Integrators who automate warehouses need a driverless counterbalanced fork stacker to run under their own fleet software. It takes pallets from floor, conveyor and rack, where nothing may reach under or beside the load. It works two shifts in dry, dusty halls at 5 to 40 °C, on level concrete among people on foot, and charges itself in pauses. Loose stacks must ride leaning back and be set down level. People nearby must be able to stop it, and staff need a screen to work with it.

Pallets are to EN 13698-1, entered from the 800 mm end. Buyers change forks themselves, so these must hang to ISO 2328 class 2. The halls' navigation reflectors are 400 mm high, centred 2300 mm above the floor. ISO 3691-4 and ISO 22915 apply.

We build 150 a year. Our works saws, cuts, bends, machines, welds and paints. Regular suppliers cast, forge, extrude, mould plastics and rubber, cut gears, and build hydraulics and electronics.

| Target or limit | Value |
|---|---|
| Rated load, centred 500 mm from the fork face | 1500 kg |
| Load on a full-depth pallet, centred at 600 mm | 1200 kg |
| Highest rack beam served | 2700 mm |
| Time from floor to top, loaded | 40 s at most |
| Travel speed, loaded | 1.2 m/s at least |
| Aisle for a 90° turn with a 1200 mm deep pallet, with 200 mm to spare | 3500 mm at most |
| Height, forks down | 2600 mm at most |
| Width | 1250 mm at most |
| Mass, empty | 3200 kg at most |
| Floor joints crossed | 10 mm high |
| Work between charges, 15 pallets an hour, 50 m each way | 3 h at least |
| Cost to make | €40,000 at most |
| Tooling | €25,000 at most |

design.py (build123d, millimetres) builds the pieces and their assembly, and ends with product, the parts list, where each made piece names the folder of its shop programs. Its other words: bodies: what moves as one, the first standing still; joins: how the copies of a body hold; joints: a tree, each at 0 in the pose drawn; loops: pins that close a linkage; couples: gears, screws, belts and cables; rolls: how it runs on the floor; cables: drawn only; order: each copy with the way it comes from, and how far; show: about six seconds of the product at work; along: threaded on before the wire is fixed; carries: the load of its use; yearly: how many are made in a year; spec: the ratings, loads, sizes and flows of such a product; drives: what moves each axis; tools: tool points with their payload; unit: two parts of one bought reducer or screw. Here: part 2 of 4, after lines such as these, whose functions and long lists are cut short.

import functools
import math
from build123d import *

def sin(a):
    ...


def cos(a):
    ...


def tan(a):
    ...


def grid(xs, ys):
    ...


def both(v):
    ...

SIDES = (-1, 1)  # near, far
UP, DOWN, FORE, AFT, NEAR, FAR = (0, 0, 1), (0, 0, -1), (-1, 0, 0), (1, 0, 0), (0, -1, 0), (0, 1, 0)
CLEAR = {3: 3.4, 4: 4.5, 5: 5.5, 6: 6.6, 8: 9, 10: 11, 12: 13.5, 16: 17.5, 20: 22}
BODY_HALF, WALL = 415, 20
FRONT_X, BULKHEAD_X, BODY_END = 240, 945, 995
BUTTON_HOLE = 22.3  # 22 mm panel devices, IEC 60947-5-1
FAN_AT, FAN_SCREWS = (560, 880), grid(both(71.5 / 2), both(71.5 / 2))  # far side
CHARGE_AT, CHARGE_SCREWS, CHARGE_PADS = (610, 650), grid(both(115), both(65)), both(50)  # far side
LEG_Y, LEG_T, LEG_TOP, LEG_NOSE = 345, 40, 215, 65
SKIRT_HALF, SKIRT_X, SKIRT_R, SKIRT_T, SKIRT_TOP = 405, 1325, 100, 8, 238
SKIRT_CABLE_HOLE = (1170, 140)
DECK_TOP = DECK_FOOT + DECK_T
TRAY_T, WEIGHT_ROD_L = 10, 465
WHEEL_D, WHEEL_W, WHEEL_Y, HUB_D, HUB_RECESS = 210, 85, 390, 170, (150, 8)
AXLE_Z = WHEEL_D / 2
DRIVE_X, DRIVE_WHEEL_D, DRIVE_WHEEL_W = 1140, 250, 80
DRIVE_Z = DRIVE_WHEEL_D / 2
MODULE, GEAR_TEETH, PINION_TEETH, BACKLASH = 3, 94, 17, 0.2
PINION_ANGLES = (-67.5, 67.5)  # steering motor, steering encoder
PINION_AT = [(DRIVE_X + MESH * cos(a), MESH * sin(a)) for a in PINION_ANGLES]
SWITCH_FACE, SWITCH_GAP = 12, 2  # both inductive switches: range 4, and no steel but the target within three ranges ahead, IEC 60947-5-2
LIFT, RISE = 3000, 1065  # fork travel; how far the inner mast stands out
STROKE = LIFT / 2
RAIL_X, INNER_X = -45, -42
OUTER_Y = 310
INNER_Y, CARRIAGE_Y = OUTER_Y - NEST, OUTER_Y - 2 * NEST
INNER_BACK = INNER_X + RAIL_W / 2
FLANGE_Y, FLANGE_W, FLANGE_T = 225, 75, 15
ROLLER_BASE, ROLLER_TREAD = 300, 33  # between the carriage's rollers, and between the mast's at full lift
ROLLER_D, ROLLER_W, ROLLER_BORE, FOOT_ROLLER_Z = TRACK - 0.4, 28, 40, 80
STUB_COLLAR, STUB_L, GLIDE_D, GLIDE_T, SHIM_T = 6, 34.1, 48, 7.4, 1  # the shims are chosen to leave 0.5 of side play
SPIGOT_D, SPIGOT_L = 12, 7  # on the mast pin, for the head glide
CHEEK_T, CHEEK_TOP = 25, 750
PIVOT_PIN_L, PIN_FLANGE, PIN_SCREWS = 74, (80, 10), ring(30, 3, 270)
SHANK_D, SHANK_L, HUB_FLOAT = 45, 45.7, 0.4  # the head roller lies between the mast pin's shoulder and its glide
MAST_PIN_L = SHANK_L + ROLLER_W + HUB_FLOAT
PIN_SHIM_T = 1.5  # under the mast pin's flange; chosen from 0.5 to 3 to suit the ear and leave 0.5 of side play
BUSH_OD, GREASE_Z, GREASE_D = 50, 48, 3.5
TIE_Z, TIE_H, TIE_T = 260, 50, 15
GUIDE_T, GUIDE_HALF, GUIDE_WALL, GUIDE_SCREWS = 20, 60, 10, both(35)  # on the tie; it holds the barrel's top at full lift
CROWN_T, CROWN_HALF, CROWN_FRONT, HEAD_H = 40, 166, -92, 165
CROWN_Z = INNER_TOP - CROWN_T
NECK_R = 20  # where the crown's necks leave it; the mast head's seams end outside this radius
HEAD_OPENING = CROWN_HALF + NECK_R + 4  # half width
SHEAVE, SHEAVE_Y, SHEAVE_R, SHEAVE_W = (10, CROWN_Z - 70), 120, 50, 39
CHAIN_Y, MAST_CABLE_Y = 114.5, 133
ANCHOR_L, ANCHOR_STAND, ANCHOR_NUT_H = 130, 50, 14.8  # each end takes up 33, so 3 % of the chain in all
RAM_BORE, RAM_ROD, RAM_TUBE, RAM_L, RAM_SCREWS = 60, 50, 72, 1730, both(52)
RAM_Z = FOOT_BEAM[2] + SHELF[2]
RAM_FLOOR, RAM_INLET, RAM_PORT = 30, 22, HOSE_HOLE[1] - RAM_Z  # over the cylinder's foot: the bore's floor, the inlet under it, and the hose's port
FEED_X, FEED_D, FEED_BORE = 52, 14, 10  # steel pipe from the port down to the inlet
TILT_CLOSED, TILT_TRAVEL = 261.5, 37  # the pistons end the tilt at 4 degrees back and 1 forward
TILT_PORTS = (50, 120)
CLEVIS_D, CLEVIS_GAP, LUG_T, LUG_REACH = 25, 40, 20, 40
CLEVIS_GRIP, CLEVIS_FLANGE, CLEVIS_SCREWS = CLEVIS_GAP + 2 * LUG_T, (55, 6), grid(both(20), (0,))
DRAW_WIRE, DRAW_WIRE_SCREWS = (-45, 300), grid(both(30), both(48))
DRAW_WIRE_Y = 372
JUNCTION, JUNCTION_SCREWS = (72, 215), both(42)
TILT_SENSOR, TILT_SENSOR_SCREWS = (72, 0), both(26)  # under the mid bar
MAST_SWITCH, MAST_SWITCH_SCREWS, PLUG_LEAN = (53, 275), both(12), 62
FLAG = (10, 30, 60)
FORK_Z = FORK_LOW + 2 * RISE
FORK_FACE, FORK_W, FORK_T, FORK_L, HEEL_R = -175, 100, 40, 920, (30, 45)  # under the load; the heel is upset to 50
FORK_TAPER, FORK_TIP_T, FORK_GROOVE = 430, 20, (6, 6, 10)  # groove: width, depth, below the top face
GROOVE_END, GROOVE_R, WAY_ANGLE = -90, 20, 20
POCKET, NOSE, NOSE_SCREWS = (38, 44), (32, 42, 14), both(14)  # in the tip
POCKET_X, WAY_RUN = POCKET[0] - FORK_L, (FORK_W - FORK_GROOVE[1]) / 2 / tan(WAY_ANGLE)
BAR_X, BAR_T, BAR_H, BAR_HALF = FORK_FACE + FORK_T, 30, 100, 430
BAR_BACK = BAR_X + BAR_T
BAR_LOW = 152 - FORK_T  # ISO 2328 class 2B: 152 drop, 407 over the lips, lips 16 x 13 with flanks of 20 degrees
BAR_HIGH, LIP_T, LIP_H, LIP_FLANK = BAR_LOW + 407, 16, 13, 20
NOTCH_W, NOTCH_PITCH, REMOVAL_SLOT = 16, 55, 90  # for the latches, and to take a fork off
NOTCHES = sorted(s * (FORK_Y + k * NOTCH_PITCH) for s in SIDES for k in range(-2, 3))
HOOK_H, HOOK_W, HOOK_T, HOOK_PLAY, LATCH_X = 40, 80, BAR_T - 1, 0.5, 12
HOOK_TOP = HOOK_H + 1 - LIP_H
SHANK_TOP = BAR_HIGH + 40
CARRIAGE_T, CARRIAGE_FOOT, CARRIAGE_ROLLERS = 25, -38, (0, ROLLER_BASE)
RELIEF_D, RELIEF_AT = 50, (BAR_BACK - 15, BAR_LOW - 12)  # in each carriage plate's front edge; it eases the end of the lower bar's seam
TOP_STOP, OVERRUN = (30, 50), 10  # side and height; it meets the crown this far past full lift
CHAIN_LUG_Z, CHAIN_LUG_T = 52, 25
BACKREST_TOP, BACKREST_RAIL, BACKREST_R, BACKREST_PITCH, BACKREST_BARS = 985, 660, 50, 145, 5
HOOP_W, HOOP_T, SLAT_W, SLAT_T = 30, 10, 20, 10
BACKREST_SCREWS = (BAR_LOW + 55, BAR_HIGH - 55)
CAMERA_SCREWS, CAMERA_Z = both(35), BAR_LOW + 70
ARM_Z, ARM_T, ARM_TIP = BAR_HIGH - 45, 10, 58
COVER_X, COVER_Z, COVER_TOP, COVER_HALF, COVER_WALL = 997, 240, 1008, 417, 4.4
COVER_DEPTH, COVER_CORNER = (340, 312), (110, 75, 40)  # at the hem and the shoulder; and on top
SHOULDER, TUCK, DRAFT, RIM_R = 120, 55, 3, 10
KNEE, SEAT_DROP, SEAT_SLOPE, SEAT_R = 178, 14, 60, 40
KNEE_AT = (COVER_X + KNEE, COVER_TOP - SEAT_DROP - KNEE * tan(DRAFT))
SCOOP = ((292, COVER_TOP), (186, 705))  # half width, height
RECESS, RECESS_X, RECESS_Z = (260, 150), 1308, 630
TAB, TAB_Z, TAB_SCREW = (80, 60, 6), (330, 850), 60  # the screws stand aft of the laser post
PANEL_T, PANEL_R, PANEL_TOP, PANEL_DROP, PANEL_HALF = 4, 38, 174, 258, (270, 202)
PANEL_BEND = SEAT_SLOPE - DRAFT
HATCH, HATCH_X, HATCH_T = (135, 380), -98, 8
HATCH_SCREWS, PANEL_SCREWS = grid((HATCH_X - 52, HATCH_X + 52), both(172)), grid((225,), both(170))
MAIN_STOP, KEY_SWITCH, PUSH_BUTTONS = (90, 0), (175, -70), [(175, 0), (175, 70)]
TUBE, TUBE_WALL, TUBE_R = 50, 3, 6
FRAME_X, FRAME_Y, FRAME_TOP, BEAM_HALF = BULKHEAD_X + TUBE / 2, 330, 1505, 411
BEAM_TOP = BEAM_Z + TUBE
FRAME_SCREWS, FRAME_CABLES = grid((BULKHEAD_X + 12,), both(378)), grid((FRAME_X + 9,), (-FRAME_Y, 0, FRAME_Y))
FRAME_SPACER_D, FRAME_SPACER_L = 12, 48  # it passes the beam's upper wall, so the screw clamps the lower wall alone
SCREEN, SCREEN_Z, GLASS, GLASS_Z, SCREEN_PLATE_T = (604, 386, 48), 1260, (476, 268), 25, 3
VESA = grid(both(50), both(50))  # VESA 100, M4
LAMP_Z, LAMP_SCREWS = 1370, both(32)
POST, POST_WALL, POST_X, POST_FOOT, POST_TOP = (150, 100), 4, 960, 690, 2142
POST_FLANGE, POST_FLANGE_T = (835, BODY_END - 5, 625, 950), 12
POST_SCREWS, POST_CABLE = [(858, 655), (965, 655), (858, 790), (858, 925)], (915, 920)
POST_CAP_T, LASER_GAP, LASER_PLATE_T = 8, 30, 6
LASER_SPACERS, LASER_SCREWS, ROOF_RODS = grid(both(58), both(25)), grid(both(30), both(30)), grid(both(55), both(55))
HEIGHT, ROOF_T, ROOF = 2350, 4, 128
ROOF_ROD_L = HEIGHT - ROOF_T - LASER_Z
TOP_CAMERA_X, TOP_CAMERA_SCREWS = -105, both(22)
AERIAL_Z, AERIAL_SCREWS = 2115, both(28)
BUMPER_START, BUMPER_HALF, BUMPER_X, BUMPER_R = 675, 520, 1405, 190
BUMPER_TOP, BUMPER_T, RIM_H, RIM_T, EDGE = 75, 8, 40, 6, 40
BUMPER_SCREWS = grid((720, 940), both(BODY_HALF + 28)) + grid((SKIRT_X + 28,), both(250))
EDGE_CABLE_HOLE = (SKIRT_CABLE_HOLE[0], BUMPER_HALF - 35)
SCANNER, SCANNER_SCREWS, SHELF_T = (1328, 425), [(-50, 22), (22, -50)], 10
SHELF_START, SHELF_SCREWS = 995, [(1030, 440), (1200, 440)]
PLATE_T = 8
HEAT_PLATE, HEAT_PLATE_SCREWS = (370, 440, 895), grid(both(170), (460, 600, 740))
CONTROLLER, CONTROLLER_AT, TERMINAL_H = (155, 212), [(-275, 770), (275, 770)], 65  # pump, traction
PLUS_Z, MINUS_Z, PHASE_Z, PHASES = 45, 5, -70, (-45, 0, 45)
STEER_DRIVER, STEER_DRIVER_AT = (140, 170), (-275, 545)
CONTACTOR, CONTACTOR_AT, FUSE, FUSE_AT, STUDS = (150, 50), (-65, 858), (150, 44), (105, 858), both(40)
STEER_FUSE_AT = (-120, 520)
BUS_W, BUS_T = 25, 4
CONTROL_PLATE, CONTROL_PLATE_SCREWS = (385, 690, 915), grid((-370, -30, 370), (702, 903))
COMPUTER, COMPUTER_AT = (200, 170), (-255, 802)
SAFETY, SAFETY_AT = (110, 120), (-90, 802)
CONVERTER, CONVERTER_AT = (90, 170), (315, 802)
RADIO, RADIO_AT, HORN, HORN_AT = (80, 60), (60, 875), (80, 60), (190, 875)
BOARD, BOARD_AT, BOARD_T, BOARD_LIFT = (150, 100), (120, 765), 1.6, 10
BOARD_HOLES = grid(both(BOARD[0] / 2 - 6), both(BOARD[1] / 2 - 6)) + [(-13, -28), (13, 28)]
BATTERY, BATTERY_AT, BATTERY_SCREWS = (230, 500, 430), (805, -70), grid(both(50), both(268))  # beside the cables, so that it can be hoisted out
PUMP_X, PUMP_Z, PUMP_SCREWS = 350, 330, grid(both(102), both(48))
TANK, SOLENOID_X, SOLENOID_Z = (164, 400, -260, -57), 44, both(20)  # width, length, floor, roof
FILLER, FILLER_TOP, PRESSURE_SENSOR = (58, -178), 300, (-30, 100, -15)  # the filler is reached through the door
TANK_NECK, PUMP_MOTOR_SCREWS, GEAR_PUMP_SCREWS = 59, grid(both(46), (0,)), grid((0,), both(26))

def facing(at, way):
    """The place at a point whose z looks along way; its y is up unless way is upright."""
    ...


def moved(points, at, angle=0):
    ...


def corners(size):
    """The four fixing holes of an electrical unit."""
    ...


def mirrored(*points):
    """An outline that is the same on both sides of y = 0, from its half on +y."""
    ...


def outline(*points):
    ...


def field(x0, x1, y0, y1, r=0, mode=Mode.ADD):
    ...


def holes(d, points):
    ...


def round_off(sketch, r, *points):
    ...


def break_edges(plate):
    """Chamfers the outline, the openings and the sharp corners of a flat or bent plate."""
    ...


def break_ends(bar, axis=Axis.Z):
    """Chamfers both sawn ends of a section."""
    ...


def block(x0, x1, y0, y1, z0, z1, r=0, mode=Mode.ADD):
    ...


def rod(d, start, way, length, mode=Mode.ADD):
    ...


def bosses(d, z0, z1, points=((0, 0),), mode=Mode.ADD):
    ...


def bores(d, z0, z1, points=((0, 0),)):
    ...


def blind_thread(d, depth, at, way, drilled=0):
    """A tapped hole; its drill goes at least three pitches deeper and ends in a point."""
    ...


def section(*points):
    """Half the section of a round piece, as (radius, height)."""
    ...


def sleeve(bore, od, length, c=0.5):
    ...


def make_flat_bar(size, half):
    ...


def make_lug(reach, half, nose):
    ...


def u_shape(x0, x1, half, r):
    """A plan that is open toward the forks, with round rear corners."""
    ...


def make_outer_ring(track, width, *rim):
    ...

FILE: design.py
def make_cylinder_guide():
    back, front = INNER_BACK - RAIL_X, -RAM_TUBE / 2 - GUIDE_WALL
    with BuildPart() as guide:
        with BuildSketch() as flat:
            field(front, back, *both(GUIDE_HALF))
            round_off(flat, 40, *grid((front,), both(GUIDE_HALF)))
            holes(RAM_TUBE + 1, [(0, 0)])
        extrude(amount=GUIDE_T)
        for y in GUIDE_SCREWS:
            blind_thread(8, 23, (back, y, GUIDE_T / 2), FORE)
    return guide.part


def make_mast_head():
    with BuildPart() as head:
        with BuildSketch():
            field(*both(FLANGE_Y), CROWN_Z - HEAD_H, CROWN_Z)
            field(*both(HEAD_OPENING), SHEAVE[1] - 60, CROWN_Z + 30, 15, Mode.SUBTRACT)
        extrude(amount=TIE_T)
        break_edges(head)
    return head.part


def make_crown():
    with BuildPart() as crown:
        with BuildSketch() as flat:
            outline(*mirrored((CROWN_FRONT, CROWN_HALF), (INNER_BACK, CROWN_HALF), (INNER_BACK, FLANGE_Y), (45, FLANGE_Y), (58, CROWN_HALF)))
            round_off(flat, NECK_R, *mirrored((INNER_BACK, CROWN_HALF)))
            holes(CLEAR[16], [(RAIL_X, 0)])
        extrude(amount=CROWN_T)
        break_edges(crown)
    return crown.part


def make_sheave_lug():
    return make_lug(CROWN_Z - SHEAVE[1], 34, 28)


def make_stub():
    r = ROLLER_BORE / 2
    with BuildPart() as stub:
        revolve(section((0, -10), (r - 2, -10), (r, -8), (r, 0), (26, 0), (26, STUB_COLLAR), (r + 0.005, STUB_COLLAR), (r + 0.005, STUB_L - 1), (r - 1, STUB_L), (0, STUB_L)), Axis.Z)
        blind_thread(6, 14, (0, 0, STUB_L), DOWN)
    return stub.part


def make_flanged_pin(length, shim=0):
    r, (d, t) = ROLLER_BORE / 2 - 0.008, PIN_FLANGE
    with BuildPart() as pin:
        revolve(section((0, -t), (d / 2 - 1, -t), (d / 2, 1 - t), (d / 2, -shim), (r, -shim), (r, length - 1), (r - 1, length), (0, length)), Axis.Z)
        bores(CLEAR[8], -t, 0, PIN_SCREWS)
    return pin.part


def make_mast_pin():
    shank, r, end = SHANK_D / 2 - 0.03, SPIGOT_D / 2 + 0.04, MAST_PIN_L + SPIGOT_L
    with BuildPart() as pin:
        add(make_flanged_pin(MAST_PIN_L, PIN_SHIM_T))
        revolve(section((0, -PIN_SHIM_T), (shank, -PIN_SHIM_T), (shank, SHANK_L - 0.6), (shank - 0.6, SHANK_L), (0, SHANK_L)), Axis.Z)
        revolve(section((0, MAST_PIN_L), (r, MAST_PIN_L), (r, end - 1), (r - 1, end), (0, end)), Axis.Z)
    return pin.part


def make_pin_shim():
    with BuildPart() as shim:
        with BuildSketch():
            Circle(PIN_FLANGE[0] / 2)
            holes(SHANK_D + 2, [(0, 0)])
            holes(CLEAR[8], PIN_SCREWS)
        extrude(amount=PIN_SHIM_T)
    return shim.part


def make_pivot_pin():
    with BuildPart() as pin:  # grease goes along its axis and out to the bush's unloaded top
        add(make_flanged_pin(PIVOT_PIN_L))
        blind_thread(6, 9, (0, 0, -PIN_FLANGE[1]), UP, PIN_FLANGE[1] + GREASE_Z + 4)
        rod(GREASE_D, (0, 0, GREASE_Z), FAR, ROLLER_BORE, Mode.SUBTRACT)
    return pin.part


def make_pivot_bush():
    a, b, t = ROLLER_BORE / 2 + 0.06, BUSH_OD / 2 + 0.035, LEG_Y - OUTER_Y - CHEEK_T - SHIM_T - 0.3
    with BuildPart() as bush:
        revolve(section((a + 1, -t), (32, -t), (32, 0), (b, 0), (b, LEG_T - 2), (b - 1, LEG_T - 1), (a, LEG_T - 1), (a, 1 - t)), Axis.Z)
    return bush.part


def make_glide():
    with BuildPart() as glide:
        revolve(section((3.3, 0), (GLIDE_D / 2, 0), (GLIDE_D / 2, GLIDE_T - 1), (GLIDE_D / 2 - 1, GLIDE_T), (6.8, GLIDE_T), (6.8, GLIDE_T - 0.9), (3.3, GLIDE_T - 4.4)), Axis.Z)
    return glide.part


def make_head_glide():
    with BuildPart() as glide:  # it lies in the roller's recess, and the mast pin's spigot enters it from outside
        revolve(sleeve(SPIGOT_D, GLIDE_D, GLIDE_T + SHIM_T, 1), Axis.Z)
    return glide.part


def make_glide_shim():
    with BuildPart() as shim:
        with BuildSketch():
            Circle(GLIDE_D / 2)
            holes(CLEAR[6], [(0, 0)])
        extrude(amount=SHIM_T)
    return shim.part


def make_roller():
    r = ROLLER_D / 2  # its tread reaches over the glide, across the rail's whole flange
    return make_outer_ring(54, ROLLER_W, (r - 1, 0.2), (r, 1.2), (r, ROLLER_TREAD + 1.2), (r - 1, ROLLER_TREAD + 2.2))


def make_sheave():
    r, w = SHEAVE_R, SHEAVE_W  # a flat track for the BL534 chain, 20.3 wide, and a groove for the cable
    return make_outer_ring(40, w, (r + 4, 0.5), (r + 4, 2.5), (r - 7.2, 3), (r - 7.2, 25), (r + 4, 25.5), (r + 4, 28), (r - 3.7, 29), (r - 3.7, 36), (r + 4, 36.5), (r + 4, w - 0.5))


def make_clevis_pin():
    r, (d, t) = CLEVIS_D / 2 - 0.01, CLEVIS_FLANGE
    with BuildPart() as pin:
        revolve(section((0, -t), (d / 2 - 1, -t), (d / 2, 1 - t), (d / 2, 0), (r, 0), (r, CLEVIS_GRIP), (r - 1, CLEVIS_GRIP + 1), (0, CLEVIS_GRIP + 1)), Axis.Z)
        bores(CLEAR[6], -t, 0, CLEVIS_SCREWS)
    return pin.part


def make_lift_barrel():
    with BuildPart() as barrel:
        block(-38, 38, -65, 65, 0, 15, 10)
        bosses(RAM_TUBE, 15, RAM_L)  # the gland with rod seal and wiper lies inside the tube
        chamfer(barrel.edges().group_by(Axis.Z)[-1], 2)
        for z in (RAM_INLET, RAM_PORT):  # hose-burst valve in the base, and G3/8 port over the foot beam
            rod(28, (0, 0, z), AFT, 70)
        bosses(FEED_D, RAM_INLET, RAM_PORT, [(FEED_X, 0)])
        rod(FEED_BORE, (FEED_X - 8, 0, RAM_PORT), AFT, 70, Mode.SUBTRACT)  # the oil goes down the pipe and enters under the piston
        rod(FEED_BORE, (-8, 0, RAM_INLET), AFT, FEED_X + 16, Mode.SUBTRACT)
        bores(FEED_BORE, RAM_INLET, RAM_PORT, [(FEED_X, 0), (0, 0)])
        bores(RAM_BORE, RAM_FLOOR, STROKE + 100)
        bores(RAM_ROD + 0.1, STROKE + 100, RAM_L)
        bores(CLEAR[10], 0, 15, grid((0,), RAM_SCREWS))
    return barrel.part


def make_lift_rod():
    top = CROWN_Z - RAM_Z
    with BuildPart() as ram:
        bosses(RAM_BORE - 0.1, 35, 95)
        bosses(RAM_ROD, 95, top)
        bores(16, top - 32, top)
    return ram.part


def make_tilt_eye(x, way):
    with BuildPart() as eye:
        rod(50, (x, -18, 0), FAR, 36)
        block(*sorted((x, x + way * 31)), -18, 18, -20, 20)
        rod(CLEVIS_D + 0.1, (x, -18, 0), FAR, 36, Mode.SUBTRACT)
    return eye.part


def make_tilt_barrel():
    front = TILT_CLOSED - 41
    with BuildPart() as barrel:
        add(make_tilt_eye(0, 1))
        rod(60, (30, 0, 0), AFT, front - 30)
        bosses(25, 20, 40, grid(TILT_PORTS, (0,)))  # G3/8 ports
        rod(50, (51, 0, 0), AFT, 40 + TILT_TRAVEL, Mode.SUBTRACT)
        rod(30.1, (51, 0, 0), AFT, front - 51, Mode.SUBTRACT)
    return barrel.part


def make_tilt_rod():
    with BuildPart() as ram:
        add(make_tilt_eye(TILT_CLOSED, -1))
        rod(30, (51, 0, 0), AFT, TILT_CLOSED - 81)
        rod(49.9, (51, 0, 0), AFT, 40)
    return ram.part


def make_chain_anchor():
    with BuildPart() as anchor:
        bosses(16, -ANCHOR_L, 0)
        block(-11, 11, -10, 10, 0, 28, 3)
    return anchor.part


def make_draw_wire():
    y = DRAW_WIRE_Y - OUTER_Y - CHEEK_T
    with BuildPart() as unit:
        block(-40, 40, -56, 56, 0, 4, 6)
        block(-38, 38, -38, 38, 4, 60, 10)
        bosses(58, 60, 95)
        rod(14, (0, 38, y), FAR, 14)
        bores(CLEAR[5], 0, 4, DRAW_WIRE_SCREWS)
    return unit.part


def make_junction_box():
    with BuildPart() as box:
        block(-20, 20, -50, 50, 0, 4, 4)
        block(-22, 22, -32, 32, 4, 45, 5)
        bores(CLEAR[5], 0, 4, grid((0,), JUNCTION_SCREWS))
    return box.part


def make_tilt_sensor():
    with BuildPart() as sensor:
        block(-20, 20, -33, 33, 0, 4, 4)
        block(-20, 20, -19, 19, 0, 22, 4)
        rod(14, (20, 0, 13), AFT, 14)  # M12 socket
        bores(CLEAR[5], 0, 4, grid((0,), TILT_SENSOR_SCREWS))
    return sensor.part


def make_mast_switch():
    with BuildPart() as switch:  # it senses the flag at the end of the stroke
        block(-12, 12, -20, 45, 0, 26, 3)
        rod(SWITCH_FACE, (0, 0, 15), FORE, MAST_SWITCH[0] - INNER_BACK - FLANGE_T - FLAG[0] - SWITCH_GAP)  # sensing face
        rod(15, (0, 35, 15), (cos(PLUG_LEAN), 0, sin(PLUG_LEAN)), 55)
        bores(CLEAR[4], 0, 26, grid((0,), MAST_SWITCH_SCREWS))
    return switch.part


def make_stroke_flag():
    with BuildPart() as flag:
        block(0, FLAG[0], *both(FLAG[1] / 2), 0, FLAG[2])
    return flag.part


def make_small_sensor(screws, half, high):
    """A boxed sensor or camera on two feet; it looks along -x."""
    with BuildPart() as sensor:
        block(-12, 12, screws[0] - 8, screws[1] + 8, 0, 4, 4)
        block(-half, half, screws[0] + 6, screws[1] - 6, 0, high, 6)
        rod(20, (-half - 4, 0, high / 2), AFT, 6)
        bores(CLEAR[4], 0, 4, grid((0,), screws))
    return sensor.part


# ---------------------------------------------------------------- carriage, forks, backrest
def make_carriage_bar(upper):
    with BuildPart() as bar:  # its lip is on top; the lower bar is turned over
        with BuildSketch(Plane.XZ):
            outline((0, -BAR_H), (BAR_T, -BAR_H), (BAR_T, -LIP_H), (LIP_T + LIP_H * tan(LIP_FLANK), -LIP_H), (LIP_T, 0), (0, 0))
        extrude(amount=BAR_HALF, both=True)
        break_ends(bar, Axis.Y)
        for y, wide in [(y, NOTCH_W) for y in NOTCHES] if upper else [(0, REMOVAL_SLOT)]:
            block(0, BAR_T, y - wide / 2, y + wide / 2, -LIP_H, 0, mode=Mode.SUBTRACT)
        for s in SIDES:
            blind_thread(12, 24, (BAR_T / 2, s * BAR_HALF, BACKREST_SCREWS[1] - BAR_HIGH), (0, -s, 0))
        if not upper:
            for y in CAMERA_SCREWS:
                blind_thread(5, 10, (BAR_T, y, BAR_LOW - CAMERA_Z), FORE)
    return bar.part


def make_upper_bar():
    return make_carriage_bar(True)


def make_lower_bar():
    return make_carriage_bar(False)


def make_carriage_plate():
    with BuildPart() as plate:
        with BuildSketch() as flat:
            outline((BAR_BACK, CARRIAGE_FOOT), (INNER_X + 38, CARRIAGE_FOOT), (INNER_X + 38, CARRIAGE_ROLLERS[1] + 50), (BAR_BACK + 45, BAR_HIGH - 22), (BAR_BACK, BAR_HIGH - 22))
            round_off(flat, 25, (INNER_X + 38, CARRIAGE_FOOT), (INNER_X + 38, CARRIAGE_ROLLERS[1] + 50), (BAR_BACK + 45, BAR_HIGH - 22))
            holes(ROLLER_BORE + 0.2, grid((INNER_X,), CARRIAGE_ROLLERS))
            holes(RELIEF_D, [RELIEF_AT])
        extrude(amount=CARRIAGE_T)
        break_edges(plate)
    return plate.part


def make_top_stop():
    with BuildPart() as stop:
        block(*both(TOP_STOP[0] / 2), *both(TOP_STOP[0] / 2), -TOP_STOP[1], 0)
    return stop.part


def make_chain_lug():
    root = CARRIAGE_Y - CARRIAGE_T - CHAIN_Y
    with BuildPart() as lug:
        with BuildSketch() as flat:
            field(-28, 28, -25, root)
            round_off(flat, 20, (-28, -25), (28, -25))
            holes(CLEAR[16], [(0, 0)])
        extrude(amount=CHAIN_LUG_T)
    return lug.part


def make_wire_arm():
    with BuildPart() as arm:
        with BuildSketch():
            outline((BAR_BACK, DRAW_WIRE_Y - 14), (ARM_TIP, DRAW_WIRE_Y - 14), (ARM_TIP, DRAW_WIRE_Y + 2), (DRAW_WIRE[0], DRAW_WIRE_Y + 16), (BAR_BACK, DRAW_WIRE_Y + 24))
            holes(CLEAR[5], [(DRAW_WIRE[0], DRAW_WIRE_Y)])
        extrude(amount=ARM_T)
    return arm.part


def make_hook(latched):
    throat = LIP_T + HOOK_PLAY
    with BuildPart() as hook:  # z = 0 lies on the bar's lip
        with BuildSketch(Plane.XZ):
            outline((0, 0), (throat, 0), (throat + (LIP_H - 1) * tan(LIP_FLANK), 1 - LIP_H), (HOOK_T, 1 - LIP_H), (HOOK_T, HOOK_TOP), (0, HOOK_TOP))
        extrude(amount=HOOK_W / 2, both=True)
        if latched:
            bores(20, 4, HOOK_TOP, [(LATCH_X, 0)])
            bores(NOTCH_W, -LIP_H, 4, [(LATCH_X, 0)])
    return hook.part


def make_fork():
    tip, (wide, deep, below) = -FORK_L, FORK_GROOVE
    with BuildPart() as fork:
        with BuildSketch(Plane.XZ) as side:
            outline((tip, -FORK_TIP_T), (tip + FORK_TAPER, -FORK_T), (FORK_T, -FORK_T), (FORK_T, SHANK_TOP), (0, SHANK_TOP), (0, 0), (tip, 0))
            round_off(side, HEEL_R[1], (FORK_T, -FORK_T))
            round_off(side, HEEL_R[0], (0, 0))
        extrude(amount=FORK_W / 2, both=True)
        fillet(fork.edges().filter_by(Axis.Z).group_by(Axis.X)[0], 22)
        block(tip, POCKET_X, *both(POCKET[1] / 2), -FORK_T, 0, mode=Mode.SUBTRACT)
        with BuildSketch(Plane.XY.offset(-below)):  # way for the tip sensor's cable
            field(POCKET_X + WAY_RUN - 2 * GROOVE_R, GROOVE_END + GROOVE_R, FORK_W / 2 - deep, FORK_W, GROOVE_R)
        extrude(amount=wide / 2, both=True, mode=Mode.SUBTRACT)
        rod(wide - 0.5, (POCKET_X - 5 * cos(WAY_ANGLE), -5 * sin(WAY_ANGLE), -below), (cos(WAY_ANGLE), sin(WAY_ANGLE), 0), WAY_RUN + 25, Mode.SUBTRACT)
        for y in NOSE_SCREWS:
            blind_thread(4, 11, (POCKET_X, y, -FORK_TIP_T / 2), AFT)
        add(Pos(FORK_T, 0, BAR_HIGH) * make_hook(True))
        add(Pos(FORK_T, 0, BAR_LOW - HOOK_PLAY) * Rot(180, 0, 0) * make_hook(False))
    return fork.part


def make_fork_nose():
    length, wide, high = NOSE
    with BuildPart() as nose:
        block(-length, 0, *both(wide / 2), *both(high / 2), 2)
        for y in NOSE_SCREWS:
            rod(CLEAR[4], (0, y, 0), FORE, 8, Mode.SUBTRACT)
            rod(8, (-8, y, 0), FORE, length, Mode.SUBTRACT)
        rod(10, (-length, 0, 0), AFT, 3, Mode.SUBTRACT)  # lens
    return nose.part


def make_fork_latch():
    r = NOTCH_W / 2 - 0.2
    with BuildPart() as latch:  # pin, threaded sleeve with its spring inside, and knob
        revolve(section((0, -10), (r - 1, -10), (r, -9), (r, 6), (10, 6), (10, HOOK_TOP), (11, HOOK_TOP), (11, HOOK_TOP + 5), (5, HOOK_TOP + 5), (5, HOOK_TOP + 14),
                        (10, HOOK_TOP + 16), (10, HOOK_TOP + 22), (0, HOOK_TOP + 22)), Axis.Z)
    return latch.part


def make_backrest_foot():
    with BuildPart() as foot:
        with BuildSketch() as flat:
            field(FORK_FACE, BAR_BACK, BAR_LOW + 20, BAR_HIGH + 10)
            round_off(flat, 15, (FORK_FACE, BAR_LOW + 20), (BAR_BACK, BAR_HIGH + 10))
            holes(CLEAR[12], grid((BAR_X + BAR_T / 2,), BACKREST_SCREWS))
        extrude(amount=HOOP_T)
        break_edges(foot)
    return foot.part


def make_backrest_hoop():
    with BuildPart() as hoop:
        for inset, mode in ((0, Mode.ADD), (HOOP_T, Mode.SUBTRACT)):
            half, top = BAR_HALF + HOOP_T - inset, BACKREST_TOP - inset
            with BuildSketch() as face:
                field(-half, half, BAR_HIGH + 10, top)
                round_off(face, BACKREST_R - inset, (-half, top), (half, top))
            extrude(amount=HOOP_W, mode=mode)
    return hoop.part


def make_backrest_rail():
    return make_flat_bar((0, HOOP_W, 0, HOOP_T), BAR_HALF)


def make_backrest_bar():
    return make_flat_bar((0, SLAT_W, 0, SLAT_T), (BACKREST_TOP - BACKREST_RAIL - 2 * HOOP_T) / 2)


def make_pallet_camera():
    with BuildPart() as camera:  # its foot lies behind the lower bar, its head looks over it
        block(-45, 45, -12, 80, 0, 4, 4)
        block(-45, 45, 32, 80, -28, 12, 6)
        bosses(20, -30, -28, grid(both(22), (56,)))
        bores(CLEAR[5], 0, 4, grid(CAMERA_SCREWS, (0,)))
    return camera.part


# ---------------------------------------------------------------- rear cover and control panel
def leaning(x, z, angle):
    """The plane through (x, 0, z) that falls toward the rear by angle."""
    return Plane((x, 0, z), x_dir=(cos(angle), 0, -sin(angle)), z_dir=(sin(angle), 0, cos(angle)))


TOP_SEAT, SLOPE_SEAT = leaning(*KNEE_AT, DRAFT), leaning(*KNEE_AT, SEAT_SLOPE)


def cover_row(z, depth, half, r):
    with BuildSketch(leaning(COVER_X, z, DRAFT)) as row:
        outline(*mirrored((-60, half + 60 * tan(DRAFT)), (depth, half - depth * tan(DRAFT))))
        fillet(row.vertices().group_by(Axis.X)[-1], r)
    return row.sketch.face().outer_wire()


def rim(body, hollow):
    """The edges where a hollow breaks through the curved skin."""
    skin = [face for face in body.faces() if hollow.distance_to(face.position_at(0.5, 0.5)) > 0.01 and face.center().X > COVER_X]
    return [edge for face in skin for edge in face.edges() if hollow.distance_to(edge @ 0.5) < 0.01]


@functools.cache
def cover_body(wall):
    """The cover as a solid, or the room inside it."""
    shoulder = [cover_row(COVER_TOP - SHOULDER + (SHOULDER - wall) * sin(a), COVER_DEPTH[1] - SHOULDER + (SHOULDER - wall) * cos(a), COVER_HALF - TUCK + (TUCK - wall) * cos(a),
                          COVER_CORNER[2] + (COVER_CORNER[1] - COVER_CORNER[2] - wall) * cos(a)) for a in range(0, 91, 10)]
    hem = cover_row(COVER_Z - 40, COVER_DEPTH[0] - wall, COVER_HALF - wall, COVER_CORNER[0] - wall)
    (top, z1), (low, z0) = SCOOP
    lean = (top - low) / (z1 - z0)
    x, z = KNEE_AT[0] - wall * sin(SEAT_SLOPE / 2 + DRAFT / 2) / cos(PANEL_BEND / 2), KNEE_AT[1] - wall * cos(SEAT_SLOPE / 2 + DRAFT / 2) / cos(PANEL_BEND / 2)
    with BuildPart() as body:
        add(Solid.make_loft([hem, shoulder[0]], ruled=True))
        add(Solid.make_loft(shoulder))
        with BuildPart(mode=Mode.SUBTRACT) as scoop:  # for the control panel
            for at, flare in ((COVER_X - 80, -12), (COVER_X + 340, 12)):
                with BuildSketch(Plane.YZ.offset(at)):
                    more = flare + wall * math.hypot(1, lean)
                    outline((-low - more + 30 * lean, z0 - 30), (low + more - 30 * lean, z0 - 30), (top + more + 30 * lean, z1 + 30), (-top - more - 30 * lean, z1 + 30))
            loft()
            with BuildSketch(Plane.XZ) as seat:
                outline((x - 400, z + 400 * tan(DRAFT)), (x, z), (x + 400 * cos(SEAT_SLOPE), z - 400 * sin(SEAT_SLOPE)), (x + 400, z + 100), (x - 400, z + 100))
                round_off(seat, SEAT_R - wall, (x, z))
            extrude(amount=COVER_HALF, both=True, mode=Mode.INTERSECT)
            floor = [face for face in scoop.faces() if abs(face.normal_at().Y) < 0.01 and face.normal_at().Z < -0.3]
            fillet([edge for face in floor for edge in face.edges() if abs(edge.center().Y) > 100], RIM_R + wall)
        fillet(rim(body.part, scoop.part), RIM_R - wall)
        with BuildPart(mode=Mode.SUBTRACT) as recess:  # shallow, under the scoop
            for rise in (0, 30):
                more = wall * tan(22.5) + rise
                with BuildSketch(Plane.YZ.offset(RECESS_X - wall + rise)):
                    with Locations((0, RECESS_Z)):
                        RectangleRounded(RECESS[0] + 2 * more, RECESS[1] + 2 * more, 20 + more)
            loft()
            fillet(recess.faces().sort_by(Axis.X)[0].edges(), RIM_R + wall)
        fillet(rim(body.part, recess.part), RIM_R - wall)
    return body.part


def tab_place(side, z):
    """On the cover's inner face, where a tab meets the side plate; its z looks inward."""
    x = BODY_END + TAB[2] * sin(DRAFT)
    y = COVER_HALF - COVER_WALL - (x - COVER_X) * tan(DRAFT) / cos(DRAFT)
    return Location(Plane((x, side * y, z), x_dir=(cos(DRAFT), -side * sin(DRAFT), 0), z_dir=(-sin(DRAFT), -side * cos(DRAFT), 0)))


def make_rear_cover():
    with BuildPart() as cover:
        add(cover_body(0))
        add(cover_body(COVER_WALL), mode=Mode.SUBTRACT)
        block(COVER_X, COVER_X + 400, -500, 500, COVER_Z, COVER_TOP + 50, mode=Mode.INTERSECT)
        with Locations(Location(TOP_SEAT)):
            bores(CLEAR[5], -8, 1, HATCH_SCREWS)
        with Locations(Location(SLOPE_SEAT)):
            bores(CLEAR[5], -8, 1, PANEL_SCREWS)
            bores(38, -8, 1, [MAIN_STOP, KEY_SWITCH, *PUSH_BUTTONS])
        with Locations(*[tab_place(s, z) for s in SIDES for z in TAB_Z]):
            bores(12, -8, 2, [(TAB_SCREW, 0)])  # 1 of play round the spacer, for the welded tabs and for heat
    return cover.part


def panel_top():
    with BuildSketch() as top:
        field(-PANEL_TOP, -PANEL_R * tan(PANEL_BEND / 2), *both(PANEL_HALF[0]))
        round_off(top, 10, *grid((-PANEL_TOP,), both(PANEL_HALF[0])))
        holes(CLEAR[5], HATCH_SCREWS)
    return top.sketch


def panel_slope():
    with BuildSketch() as slope:
        outline(*mirrored((PANEL_R * tan(PANEL_BEND / 2), PANEL_HALF[0]), (PANEL_DROP, PANEL_HALF[1])))
        round_off(slope, 15, *grid((PANEL_DROP,), both(PANEL_HALF[1])))
        holes(CLEAR[5], PANEL_SCREWS)
        holes(BUTTON_HOLE, [MAIN_STOP, KEY_SWITCH, *PUSH_BUTTONS])
    return slope.sketch


def make_control_panel():
    x = -PANEL_R * tan(PANEL_BEND / 2)
    with BuildPart() as panel:
        extrude(panel_top(), PANEL_T)
        with BuildSketch(Plane.YZ.offset(x)):
            field(*both(PANEL_HALF[0]), 0, PANEL_T)
        revolve(axis=Axis((x, 0, -PANEL_R), FAR), revolution_arc=PANEL_BEND)
        extrude(leaning(0, 0, PANEL_BEND) * panel_slope(), PANEL_T)
    return panel.part


def make_hatch():
    with BuildPart() as hatch:
        with BuildSketch():
            with Locations((HATCH_X, 0)):
                RectangleRounded(*HATCH, 15)
            holes(CLEAR[5], HATCH_SCREWS)
        extrude(amount=HATCH_T)
    return hatch.part


def make_button_body(kind="stop"):
    with BuildPart() as body:
        revolve(section((0, -55), (10, -55), (10, -16), (11, -15), (11, 0), (14.75, 0), (14.75, 10), (13.5, 11), (0, 11)), Axis.Z)
        if kind == "key":
            block(-1.2, 1.2, -11, 11, 11, 36, 1)
        if kind == "push":
            bosses(21, 11, 14)
    return body.part


def make_mushroom(d):
    with BuildPart() as head:
        bosses(d, 20, 39)
        fillet(head.edges().group_by(Axis.Z)[-1], 12)
        bosses(18, 11, 20)
    return head.part


def make_button_nut():
    with BuildPart() as nut:
        revolve(sleeve(22, 29, 6), Axis.Z)
    return nut.part


# ---------------------------------------------------------------- screen frame and laser post
def tube_section(w, h, wall, r):
    with BuildSketch() as face:
        RectangleRounded(w, h, r)
        RectangleRounded(w - 2 * wall, h - 2 * wall, r - wall, mode=Mode.SUBTRACT)
    return face.sketch


def make_frame_beam():
    with BuildPart() as beam:
        extrude(tube_section(TUBE, TUBE, TUBE_WALL, TUBE_R), BEAM_HALF, both=True)
        for d, start, points in ((CLEAR[8], -TUBE / 2, FRAME_SCREWS), (FRAME_SPACER_D + 0.5, 0, FRAME_SCREWS), (16, -TUBE / 2, FRAME_CABLES)):
            for x, y in points:
                rod(d, (x - FRAME_X, start, -y), FAR, TUBE, Mode.SUBTRACT)
    return beam.part


def make_frame_post():
    length = FRAME_TOP - TUBE / 2 - BEAM_TOP
    with BuildPart() as post:  # its outer side is +y
        extrude(tube_section(TUBE, TUBE, TUBE_WALL, TUBE_R), length + TUBE)
        split(bisect_by=Plane((0, 0, length), z_dir=(0, -1, 1)), keep=Keep.BOTTOM)
        for d, z in ((12, 0), *[(3, z) for z in LAMP_SCREWS]):
            rod(d, (0, TUBE / 2, LAMP_Z + z - BEAM_TOP), NEAR, TUBE_WALL, Mode.SUBTRACT)
    return post.part


def make_frame_top():
    with BuildPart() as bar:  # its upper side is +y
        extrude(tube_section(TUBE, TUBE, TUBE_WALL, TUBE_R), FRAME_Y + TUBE, both=True)
        for s in SIDES:
            split(bisect_by=Plane((0, 0, s * FRAME_Y), z_dir=(0, -1, s)), keep=Keep.BOTTOM)
    return bar.part


def make_screen_plate():
    with BuildPart() as plate:
        with BuildSketch():
            Rectangle(2 * FRAME_Y - TUBE, SCREEN[1] - 10)
            holes(CLEAR[4], VESA)
        extrude(amount=SCREEN_PLATE_T)
    return plate.part


def make_tube_plug():
    with BuildPart() as plug:
        block(*both(TUBE / 2), *both(TUBE / 2), 0, BODY_HALF - BEAM_HALF, TUBE_R)
        block(*both(TUBE / 2 - TUBE_WALL + 0.01), *both(TUBE / 2 - TUBE_WALL + 0.01), -14, 0, TUBE_R - TUBE_WALL)
        block(-20, 20, -20, 20, -14, 0, 2, Mode.SUBTRACT)
    return plug.part


def make_screen_case():
    w, h, t = SCREEN
    with BuildPart() as case:
        block(*both(w / 2), *both(h / 2), 0, t, 8)
        chamfer(case.edges().group_by(Axis.Z)[-1], 3)
        block(*both(GLASS[0] / 2 + 1.5), GLASS_Z - GLASS[1] / 2 - 1.5, GLASS_Z + GLASS[1] / 2 + 1.5, t - 5, t, mode=Mode.SUBTRACT)
        bores(4, 0, 10, VESA)
    return case.part


def make_screen_glass():
    with BuildPart() as glass:
        block(*both(GLASS[0] / 2), GLASS_Z - GLASS[1] / 2, GLASS_Z + GLASS[1] / 2, SCREEN[2] - 5, SCREEN[2] - 2)
    return glass.part


def make_lamp():
    with BuildPart() as lamp:
        block(-29, 29, -45, 45, 0, 28, 12)
        fillet(lamp.edges().group_by(Axis.Z)[-1], 8)
        bores(CLEAR[3], 0, 10, grid((0,), LAMP_SCREWS))
        bores(7, 10, 28, grid((0,), LAMP_SCREWS))
    return lamp.part


def make_laser_post():
    with BuildPart() as post:
        extrude(tube_section(*POST, POST_WALL, 2 * POST_WALL), POST_TOP - POST_FOOT)
        break_ends(post)
        rod(24, (POST_CABLE[0] - POST_X, -POST[1] / 2, POST_CABLE[1] - POST_FOOT), FAR, POST_WALL, Mode.SUBTRACT)
        for d, y in ((12, 0), *[(4, y) for y in AERIAL_SCREWS]):
            rod(d, (-POST[0] / 2, y, AERIAL_Z - POST_FOOT), AFT, POST_WALL, Mode.SUBTRACT)
    return post.part


def make_post_flange():
    with BuildPart() as flange:
        with BuildSketch():
            field(*POST_FLANGE, 10)
            holes(CLEAR[10], POST_SCREWS)
            holes(30, [POST_CABLE])
        extrude(amount=POST_FLANGE_T)
        break_edges(flange)
    return flange.part


def make_post_cap():
    with BuildPart() as cap:
        with BuildSketch():
            RectangleRounded(*POST, 2 * POST_WALL)
            holes(6, LASER_SPACERS)
            holes(24, [(0, 0)])
        extrude(amount=POST_CAP_T)
    return cap.part


def make_laser_plate():
    with BuildPart() as plate:
        with BuildSketch():
            RectangleRounded(POST[0], ROOF, 10)
            field(TOP_CAMERA_X - 22, 0, -34, 34, 10)
            holes(CLEAR[6], LASER_SPACERS)
            holes(CLEAR[5], LASER_SCREWS)
            holes(CLEAR[4], ROOF_RODS)
            holes(4, grid((TOP_CAMERA_X,), TOP_CAMERA_SCREWS))
            holes(24, [(0, 0)])
            holes(16, [(TOP_CAMERA_X + 34, 0)])
        extrude(amount=LASER_PLATE_T)
    return plate.part

def make_laser_roof():
    with BuildPart() as roof:
        with BuildSketch():
            RectangleRounded(ROOF, ROOF, 10)
            holes(CLEAR[4], ROOF_RODS)
        extrude(amount=ROOF_T)
    return roof.part


def make_roof_rod():
    with BuildPart() as stay:
        bosses(8, 0, ROOF_ROD_L)
        blind_thread(4, 10, (0, 0, 0), UP)
        blind_thread(4, 10, (0, 0, ROOF_ROD_L), DOWN)
    return stay.part


def make_navigation_laser():
    with BuildPart() as laser:
        block(-48, 48, -48, 48, 0, 62, 16)
        revolve(section((0, 62), (46, 62), (33, 78), (33, 124), (40, 140), (40, 152), (0, 152)), Axis.Z)
        bores(5, 0, 12, LASER_SCREWS)
    return laser.part


def make_aerial():
    with BuildPart() as aerial:
        block(-36, 36, -12, 12, 0, 4, 5)
        bosses(42, 0, 26)
        fillet(aerial.edges().group_by(Axis.Z)[-1], 10)
        bores(CLEAR[4], 0, 4, grid(AERIAL_SCREWS, (0,)))
    return aerial.part


def make_spacer():
    with BuildPart() as spacer:
        revolve(sleeve(6.4, 12, LASER_GAP, 0.3), Axis.Z)
    return spacer.part


# ---------------------------------------------------------------- bumper and scanners
def make_bumper_plate():
    with BuildPart() as plate:
        with BuildSketch():
            add(u_shape(BUMPER_START, BUMPER_X, BUMPER_HALF, BUMPER_R))
            add(u_shape(BUMPER_START, SKIRT_X + 4, SKIRT_HALF + 4, SKIRT_R + 4), mode=Mode.SUBTRACT)
            field(BUMPER_START, BODY_END + 4, *both(BODY_HALF + 2), mode=Mode.SUBTRACT)
            holes(CLEAR[10], BUMPER_SCREWS)  # wide, for the welded lugs
            holes(6, [(x, s * y) for x, y in SHELF_SCREWS for s in SIDES])
            holes(16, [EDGE_CABLE_HOLE])
        extrude(amount=BUMPER_T)
        break_edges(plate)
    return plate.part


def make_bumper_rim():
    with BuildPart() as rim:
        extrude(u_shape(BUMPER_START, BUMPER_X, BUMPER_HALF, BUMPER_R), RIM_H)
        extrude(u_shape(BUMPER_START, BUMPER_X - RIM_T, BUMPER_HALF - RIM_T, BUMPER_R - RIM_T), RIM_H, mode=Mode.SUBTRACT)
        rod(10, (SKIRT_CABLE_HOLE[0], BUMPER_HALF, RIM_H / 2), NEAR, RIM_T, Mode.SUBTRACT)
    return rim.part


def make_safety_edge():
    high = RIM_H + BUMPER_T
    with BuildPart() as edge:
        with BuildLine() as path:
            FilletPolyline(*mirrored((BUMPER_START, BUMPER_HALF), (BUMPER_X, BUMPER_HALF)), radius=BUMPER_R)
        with BuildSketch(Plane.YZ.offset(BUMPER_START)) as face:
            field(BUMPER_HALF, BUMPER_HALF + EDGE, 0, high)
            round_off(face, 20, (BUMPER_HALF + EDGE, 0), (BUMPER_HALF + EDGE, high))
        sweep(path=path.line)
    return edge.part


def make_scanner_shelf():
    x, y = SCANNER
    with BuildPart() as shelf:
        with BuildSketch():
            field(SHELF_START, x, BODY_HALF + 2, BODY_HALF + 48, 8)
            with Locations(SCANNER):
                Circle(50)
            with Locations(*moved(SCANNER_SCREWS, SCANNER)):
                Circle(13)
            holes(CLEAR[6], SHELF_SCREWS)
            holes(5, moved(SCANNER_SCREWS, SCANNER))
        extrude(amount=SHELF_T / 2, both=True)
        break_edges(shelf)
    return shelf.part


def make_scanner():
    with BuildPart() as scanner:
        revolve(section((0, 0), (40, 0), (40, 46), (37, 50), (27, 50), (35, 92), (0, 92)), Axis.Z)
        with BuildSketch():
            for at in SCANNER_SCREWS:
                SlotCenterPoint((at[0] / 2, at[1] / 2), at, 18)
        extrude(amount=4)
        bores(CLEAR[5], 0, 4, SCANNER_SCREWS)
    return scanner.part


def make_scanner_cap():
    with BuildPart() as cap:
        revolve(section((0, 92), (36, 92), (36, 99), (33, 102), (0, 102)), Axis.Z)
    return cap.part


# ---------------------------------------------------------------- electrics and hydraulics
HEAT_UNITS = [(CONTROLLER, CONTROLLER_AT[0]), (CONTROLLER, CONTROLLER_AT[1]), (STEER_DRIVER, STEER_DRIVER_AT), (CONTACTOR, CONTACTOR_AT), (FUSE, FUSE_AT), (FUSE, STEER_FUSE_AT)]
CONTROL_UNITS = [(COMPUTER, COMPUTER_AT), (SAFETY, SAFETY_AT), (CONVERTER, CONVERTER_AT), (RADIO, RADIO_AT), (HORN, HORN_AT)]
HEAT_UNIT_SCREWS, CONTROL_UNIT_SCREWS = ([p for size, at in units for p in moved(corners(size), at)] for units in (HEAT_UNITS, CONTROL_UNITS))
PLUS_SCREWS = [(y, z + PLUS_Z) for y, z in CONTROLLER_AT] + [(CONTACTOR_AT[0] + STUDS[0], CONTACTOR_AT[1])]
MINUS_SCREWS = [(y, z + MINUS_Z) for y, z in CONTROLLER_AT]
PLUS_LUGS = grid((-150,), (PLUS_SCREWS[0][1],))  # steering feed
MINUS_LUGS = grid((-170, -54, 105), (MINUS_SCREWS[0][1],))  # returns of steering drive, converter and battery


def make_heat_plate():
    with BuildPart() as plate:
        with BuildSketch():
            field(*both(HEAT_PLATE[0]), *HEAT_PLATE[1:], 8)
            holes(CLEAR[6], HEAT_PLATE_SCREWS)
            holes(5, HEAT_UNIT_SCREWS)
        extrude(amount=PLATE_T)
    return plate.part


def make_control_plate():
    with BuildPart() as plate:
        with BuildSketch():
            field(*both(CONTROL_PLATE[0]), *CONTROL_PLATE[1:], 8)
            holes(CLEAR[6], CONTROL_PLATE_SCREWS)
            holes(5, CONTROL_UNIT_SCREWS)
            holes(3, moved(BOARD_HOLES, BOARD_AT))
        extrude(amount=PLATE_T)
    return plate.part


def make_bus_bar(screws, lugs):
    (y0, z), (y1, _) = screws[:2]
    with BuildPart() as bar:
        with BuildSketch():
            field(y0 - BUS_W / 2, y1 + BUS_W / 2, z - BUS_W / 2, z + BUS_W / 2, 4)
            for y, top in screws[2:]:
                field(y - BUS_W / 2, y + BUS_W / 2, z - BUS_W / 4, top + BUS_W / 2, 4)
            holes(CLEAR[8], screws + lugs)
        extrude(amount=BUS_T)
    return bar.part


def make_plus_bar():
    return make_bus_bar(PLUS_SCREWS, PLUS_LUGS)


def make_minus_bar():
    return make_bus_bar(MINUS_SCREWS, MINUS_LUGS)


def make_unit(size, high, terminals=(), sockets=(), fins=0):
    """A boxed electrical unit on a foot plate, with M8 terminals, keyed sockets and cooling fins."""
    w, h = size[0] / 2, size[1] / 2
    with BuildPart() as unit:
        block(-w, w, -h, h, 0, 4, 4)
        block(-w + 16, w - 16, -h + 2, h - 2, 4, high, 5)
        for k in range(fins):
            x = (2 * w - 50) * (k / (fins - 1) - 0.5)
            block(x - 1.5, x + 1.5, -h + 45, h - 10, high, high + 10)
        for x, y in sockets:
            block(x - 9, x + 9, y - 7, y + 7, high, high + 10, 2)
        if terminals:
            bosses(20, high, TERMINAL_H, terminals)
            bores(8, TERMINAL_H - 16, TERMINAL_H, terminals)
        bores(CLEAR[5], 0, 4, corners(size))
    return unit.part


COMPUTER_SOCKETS, SAFETY_SOCKETS = grid(range(-70, 71, 20), (-65,)), [p for rows in ((-40, 0, 40), (-20, 20)) for p in grid(range(-30, 31, 20), rows)]
CONTROLLER_SOCKETS, STEER_DRIVER_SOCKETS = [(0, 85), (-30, 85)], [(-30, 60), (0, -60), (30, 60), (0, 60)]  # the last of each is for safe torque off
CONTROLLER_TERMINALS, STUD_TERMINALS = [(0, PLUS_Z), (0, MINUS_Z), *grid(PHASES, (PHASE_Z,))], grid(STUDS, (0,))


def make_interface_board():
    with BuildPart() as board:
        with BuildSketch():
            Rectangle(*BOARD)
            holes(3.2, BOARD_HOLES)
        extrude(amount=BOARD_T)
    return board.part


def make_standoff():
    with BuildPart() as standoff:
        with BuildSketch():
            RegularPolygon(2.75, 6, major_radius=False)
        extrude(amount=BOARD_LIFT)
        bosses(3, -6, 0)
        bores(3, BOARD_LIFT - 6, BOARD_LIFT)
    return standoff.part


def make_battery():
    w, d, h = BATTERY[0] / 2, BATTERY[1] / 2, BATTERY[2]
    with BuildPart() as battery:
        block(-w, w, -d, d, 0, h, 8)
        block(-70, 70, -d - 32, d + 32, 0, 4, 6)
        block(35, 90, 155, 235, h, h + 50, 5)  # power plug
        block(-100, -50, 150, 235, h, h + 40, 5)  # charging plug
        block(-100, -70, 70, 100, h, h + 25, 5)  # CAN plug
        for y in both(d - 10):  # lifting eyes
            block(-25, 25, y - 3, y + 3, h, h + 40)
            rod(24, (0, y - 3, h + 20), FAR, 6, Mode.SUBTRACT)
        bores(CLEAR[8], 0, 4, BATTERY_SCREWS)
    return battery.part


def make_valve_block():
    x = FRONT_X + WALL - PUMP_X
    with BuildPart() as manifold:
        block(x + 6, 65, -65, 65, -40, 40, 4)
        block(x, x + 6, -115, 115, -62, 62)
        for s in SIDES:
            for z in SOLENOID_Z:  # lift and lower on the near side, tilt fore and back on the far side
                rod(30, (SOLENOID_X, s * 65, z), (0, s, 0), 60)
        rod(20, PRESSURE_SENSOR, NEAR, PRESSURE_SENSOR[1] - 65)
        bosses(2 * TANK_NECK - 0.2, -56, -40)  # spigot for the tank
        bores(CLEAR[8], -56, 40, PUMP_MOTOR_SCREWS)
        bores(8, -56, -36, GEAR_PUMP_SCREWS)
        for s in SIDES:
            rod(6, (0, s * TANK_NECK, -48), (0, -s, 0), 14, Mode.SUBTRACT)
        for y, z in PUMP_SCREWS:
            rod(CLEAR[8], (x, y, z), AFT, 6, Mode.SUBTRACT)
    return manifold.part


def make_pump_motor():
    with BuildPart() as motor:
        revolve(section((0, 40), (62, 40), (62, 55), (75, 60), (75, 270), (66, 285), (0, 285)), Axis.Z)
        block(10, 55, -45, 45, 285, 310, 5)  # terminal box
        bores(8, 40, 58, PUMP_MOTOR_SCREWS)
    return motor.part


def make_oil_tank():
    r, (w, length, floor, roof) = TANK_NECK, TANK
    with BuildPart() as tank:
        block(*both(w / 2), *both(length / 2), floor, roof, 15)
        bosses(2 * r + 6, roof, -40)
        bosses(30, roof, FILLER_TOP - 20, [FILLER])
        bosses(36, FILLER_TOP - 20, FILLER_TOP, [FILLER])  # cap with breather and dipstick
        block(*both(w / 2 - 3), *both(length / 2 - 3), floor + 3, roof - 3, 12, Mode.SUBTRACT)
        bores(2 * r, roof - 3, -40)
        bores(24, roof - 3, FILLER_TOP - 20, [FILLER])
        rod(CLEAR[6], (0, -r - 3, -48), FAR, 2 * r + 6, Mode.SUBTRACT)
    return tank.part


def make_gear_pump():
    with BuildPart() as pump:
        block(-32, 32, -36, 36, -120, -56, 12)
        bosses(18, -220, -120)
        bosses(60, -248, -220)  # suction strainer; at full lift 65 of oil stand over it
        bores(CLEAR[8], -120, -56, GEAR_PUMP_SCREWS)
    return pump.part


def make_fan():
    with BuildPart() as fan:
        block(-40, 40, -40, 40, 0, 25, 4)
        bores(76, 0, 25)
        bosses(34, 0, 25)
        with PolarLocations(0, 7):
            block(15, 39, -5, 5, 0, 3)
        bores(CLEAR[4], 0, 25, FAN_SCREWS)
    return fan.part


def make_fan_guard():
    with BuildPart() as guard:
        with BuildSketch():
            RectangleRounded(82, 82, 5)
            for r in range(37, 5, -7):
                Circle(r, mode=Mode.SUBTRACT)
                Circle(r - 5)
            Rectangle(78, 3)
            Rectangle(3, 78)
            holes(CLEAR[4], FAN_SCREWS)
        extrude(amount=2)
    return guard.part


def make_grommet(hole, bore, deep):
    a, b = bore / 2, hole / 2 + 0.02
    with BuildPart() as grommet:
        revolve(section((a, -deep), (b - 0.5, -deep), (b, 1 - deep), (b, 0), (b + 2.3, 0), (b + 1.5, 2), (a + 1, 2), (a, 1)), Axis.Z)
    return grommet.part


def make_charging_plate():
    with BuildPart() as plate:
        block(-130, 130, -80, 80, 0, 12, 8)
        bores(CLEAR[6], 0, 12, CHARGE_SCREWS)
    return plate.part


def make_charging_pad():
    with BuildPart() as pad:
        block(-35, 35, -55, 55, 12, 18, 5)
    return pad.part


# ---------------------------------------------------------------- standard parts
CAP_HEAD = {3: (5.5, 3, 2.5), 4: (7, 4, 3), 5: (8.5, 5, 4), 6: (10, 6, 5), 8: (13, 8, 6), 10: (16, 10, 8), 12: (18, 12, 10), 16: (24, 16, 14)}
BUTTON_HEAD = {4: (7.6, 2.2, 2.5), 5: (9.5, 2.75, 3), 6: (10.5, 3.3, 4), 8: (14, 4.4, 5)}
HEX_HEAD = {5: (8, 4.7), 8: (13, 5.3), 12: (18, 7.5), 16: (24, 10), 20: (30, 12.5)}  # across flats, height
FASTENERS = {
    "Lid screw": "ISO7380 M6x16", "Door screw": "ISO7380 M6x16", "Guard screw": "ISO7380 M6x10", "Stop plate screw": "ISO7380 M5x12", "Cover screw": "ISO7380 M6x12", "Fan guard screw": "ISO7380 M4x10",
    "Hatch screw": "ISO7380 M5x25", "Panel screw": "ISO7380 M5x16", "Clevis screw": "ISO4762 M6x20", "Rear weight bolt": "ISO4017 M20x140", "Pad screw": "ISO4762 M12x35",
    "Axle bolt": "ISO4017 M16x35", "Cap screw": "ISO7380 M6x16", "Wheel screw": "ISO4017 M12x30", "Motor screw": "ISO4762 M10x120", "Slewing screw": "ISO4762 M10x45",
    "Case screw": "ISO4762 M8x70", "Guide screw": "ISO4762 M8x35", "Flange screw": "ISO4762 M6x20", "Pinion screw": "ISO4762 M8x20", "Switch screw": "ISO4762 M4x35", "Pin screw": "ISO4762 M8x25", "Glide screw": "ISO10642 M6x16",
    "Cylinder screw": "ISO4762 M10x35", "Rod bolt": "ISO4017 M16x65", "Mast unit screw": "ISO4762 M5x12", "Sensor screw": "ISO4762 M4x10", "Nose screw": "ISO4762 M4x16",
    "Lug bolt": "ISO4017 M8x20", "Backrest bolt": "ISO4762 M12x30", "Frame screw": "ISO7380 M8x65", "Screen screw": "ISO7380 M4x10", "Lamp screw": "ISO4762 M3x16",
    "Post screw": "ISO4762 M10x30", "Spacer screw": "ISO4762 M6x45", "Laser screw": "ISO4762 M5x16", "Roof screw": "ISO7380 M4x12", "Bumper screw": "ISO7380 M8x25",
    "Shelf screw": "ISO7380 M6x20", "Scanner screw": "ISO4762 M5x12", "Plate screw": "ISO4762 M6x20", "Unit screw": "ISO4762 M5x10", "Terminal screw": "ISO4762 M8x16",
    "Board screw": "ISO4762 M3x6", "Battery screw": "ISO4762 M8x12", "Pump screw": "ISO4762 M8x20", "Pump motor screw": "ISO4762 M8x110", "Gear pump screw": "ISO4762 M8x80", "Tank screw": "ISO7380 M6x12",
    "Fan screw": "ISO4762 M4x35", "Charging screw": "ISO7380 M6x25"}


@functools.cache
def make_screw(name):
    standard, size = name.split()
    d, length = map(int, size[1:].split("x"))
    c = 0.1 * min(d, 6)
    shank = [(0, -length), (d / 2 - c, -length), (d / 2, c - length)]
    with BuildPart() as screw:
        if standard == "ISO4017":
            flats, top = HEX_HEAD[d]
            revolve(section(*shank, (d / 2, 0), (0, 0)), Axis.Z)
            with BuildSketch():
                RegularPolygon(flats / 2, 6, major_radius=False)
            extrude(amount=top)
        else:
            if standard == "ISO4762":
                head, top, key = CAP_HEAD[d]
                rest = [(d / 2, 0), (head / 2, 0), (head / 2, 0.9 * top), (0.45 * head, top)]
            elif standard == "ISO7380":
                head, top, key = BUTTON_HEAD[d]
                rest = [(d / 2, 0), (head / 2, 0), (head / 2, 0.15 * top), (0.42 * head, 0.6 * top), (0.26 * head, top)]
            else:
                top, key = 0, d / 2 + 1
                rest = [(d / 2, -0.62 * d), (1.12 * d, 0)]
            revolve(section(*shank, *rest, (0, top)), Axis.Z)
            with BuildSketch(Plane.XY.offset(top)):
                RegularPolygon(key / 2, 6, major_radius=False)
            extrude(amount=-0.4 * d, mode=Mode.SUBTRACT)
    return screw.part


def make_nut(d, high):
    with BuildPart() as nut:
        with BuildSketch():
            RegularPolygon(HEX_HEAD[d][0] / 2, 6, major_radius=False)
            holes(d, [(0, 0)])
        extrude(amount=high)
    return nut.part


def make_washer(bore, od, t):
    with BuildPart() as washer:
        bosses(od, 0, t)
        bores(bore, 0, t)
    return washer.part


def make_weight_rod():
    with BuildPart() as stud:
        bosses(20, -WEIGHT_ROD_L, 0)
    return stud.part


def make_lock_nut(d, high, top):
    r = HEX_HEAD[d][0] / 2
    with BuildPart() as nut:
        add(make_nut(d, high))
        revolve(section((d / 2, high), (0.94 * r, high), (0.8 * r, top), (d / 2, top)), Axis.Z)
    return nut.part


def make_dowel(d, length):
    r, c = d / 2, d / 16
    with BuildPart() as dowel:
        revolve(section((0, 0), (r - c, 0), (r, 2 * c), (r, length - 2 * c), (r - c, length), (0, length)), Axis.Z)
    return dowel.part


def make_grease_nipple():
    with BuildPart() as nipple:
        revolve(section((0, -5.5), (2.4, -5.5), (3, -4.9), (3, 3), (2.45, 4.4), (2.45, 5.8), (3.25, 6.8), (3.25, 7.9), (1.6, 10.5), (0, 10.5)), Axis.Z)
        with BuildSketch():
            RegularPolygon(3.5, 6, major_radius=False, rotation=30)
        extrude(amount=3)
        bores(2, 10, 10.5)
        with Locations((0, 0, 9.6)):
            Sphere(0.9)  # the ball that closes it
        bores(2.5, -5.5, 3)
    return nipple.part


def copies(piece, places):
    return [place * piece for place in places]


def screws(name, places):
    return copies(make_screw(FASTENERS[name]), places)


def on(place, points, z=0):
    """Places at points of another place, z above it."""
    return [place * Pos(x, y, z) for x, y in points]


def outward(x, y, z):
    """A place on each side of the truck, looking outward."""
    return [facing((x, s * y, z), (0, s, 0)) for s in SIDES]


def inward(x, y, z):
    return [facing((x, s * y, z), (0, -s, 0)) for s in SIDES]


def shifted(places, z):
    return [place * Pos(0, 0, z) for place in places]


ORIGIN, OVER = Location(), Rot(180, 0, 0)
INNER, CARRIAGE, DRIVE = Pos(0, 0, RISE), Pos(0, 0, FORK_Z), Pos(DRIVE_X, 0, 0)
WHEELS, DRIVE_AXLE = outward(0, WHEEL_Y, AXLE_Z), facing((DRIVE_X, 0, DRIVE_Z), FAR)
PINIONS = [Pos(*at, DECK_TOP) * Rot(0, 0, a) for at, a in zip(PINION_AT, PINION_ANGLES)]
PINION_TURNS = [Rot(0, 0, 180 + (a * GEAR_TEETH / 360 % 1 + 0.5) * 360 / PINION_TEETH) for a in PINION_ANGLES]  # a gap faces the gear's tooth
STUBS = outward(RAIL_X, INNER_Y, FOOT_ROLLER_Z + RISE) + [p for z in CARRIAGE_ROLLERS for p in outward(INNER_X, CARRIAGE_Y, FORK_Z + z)]
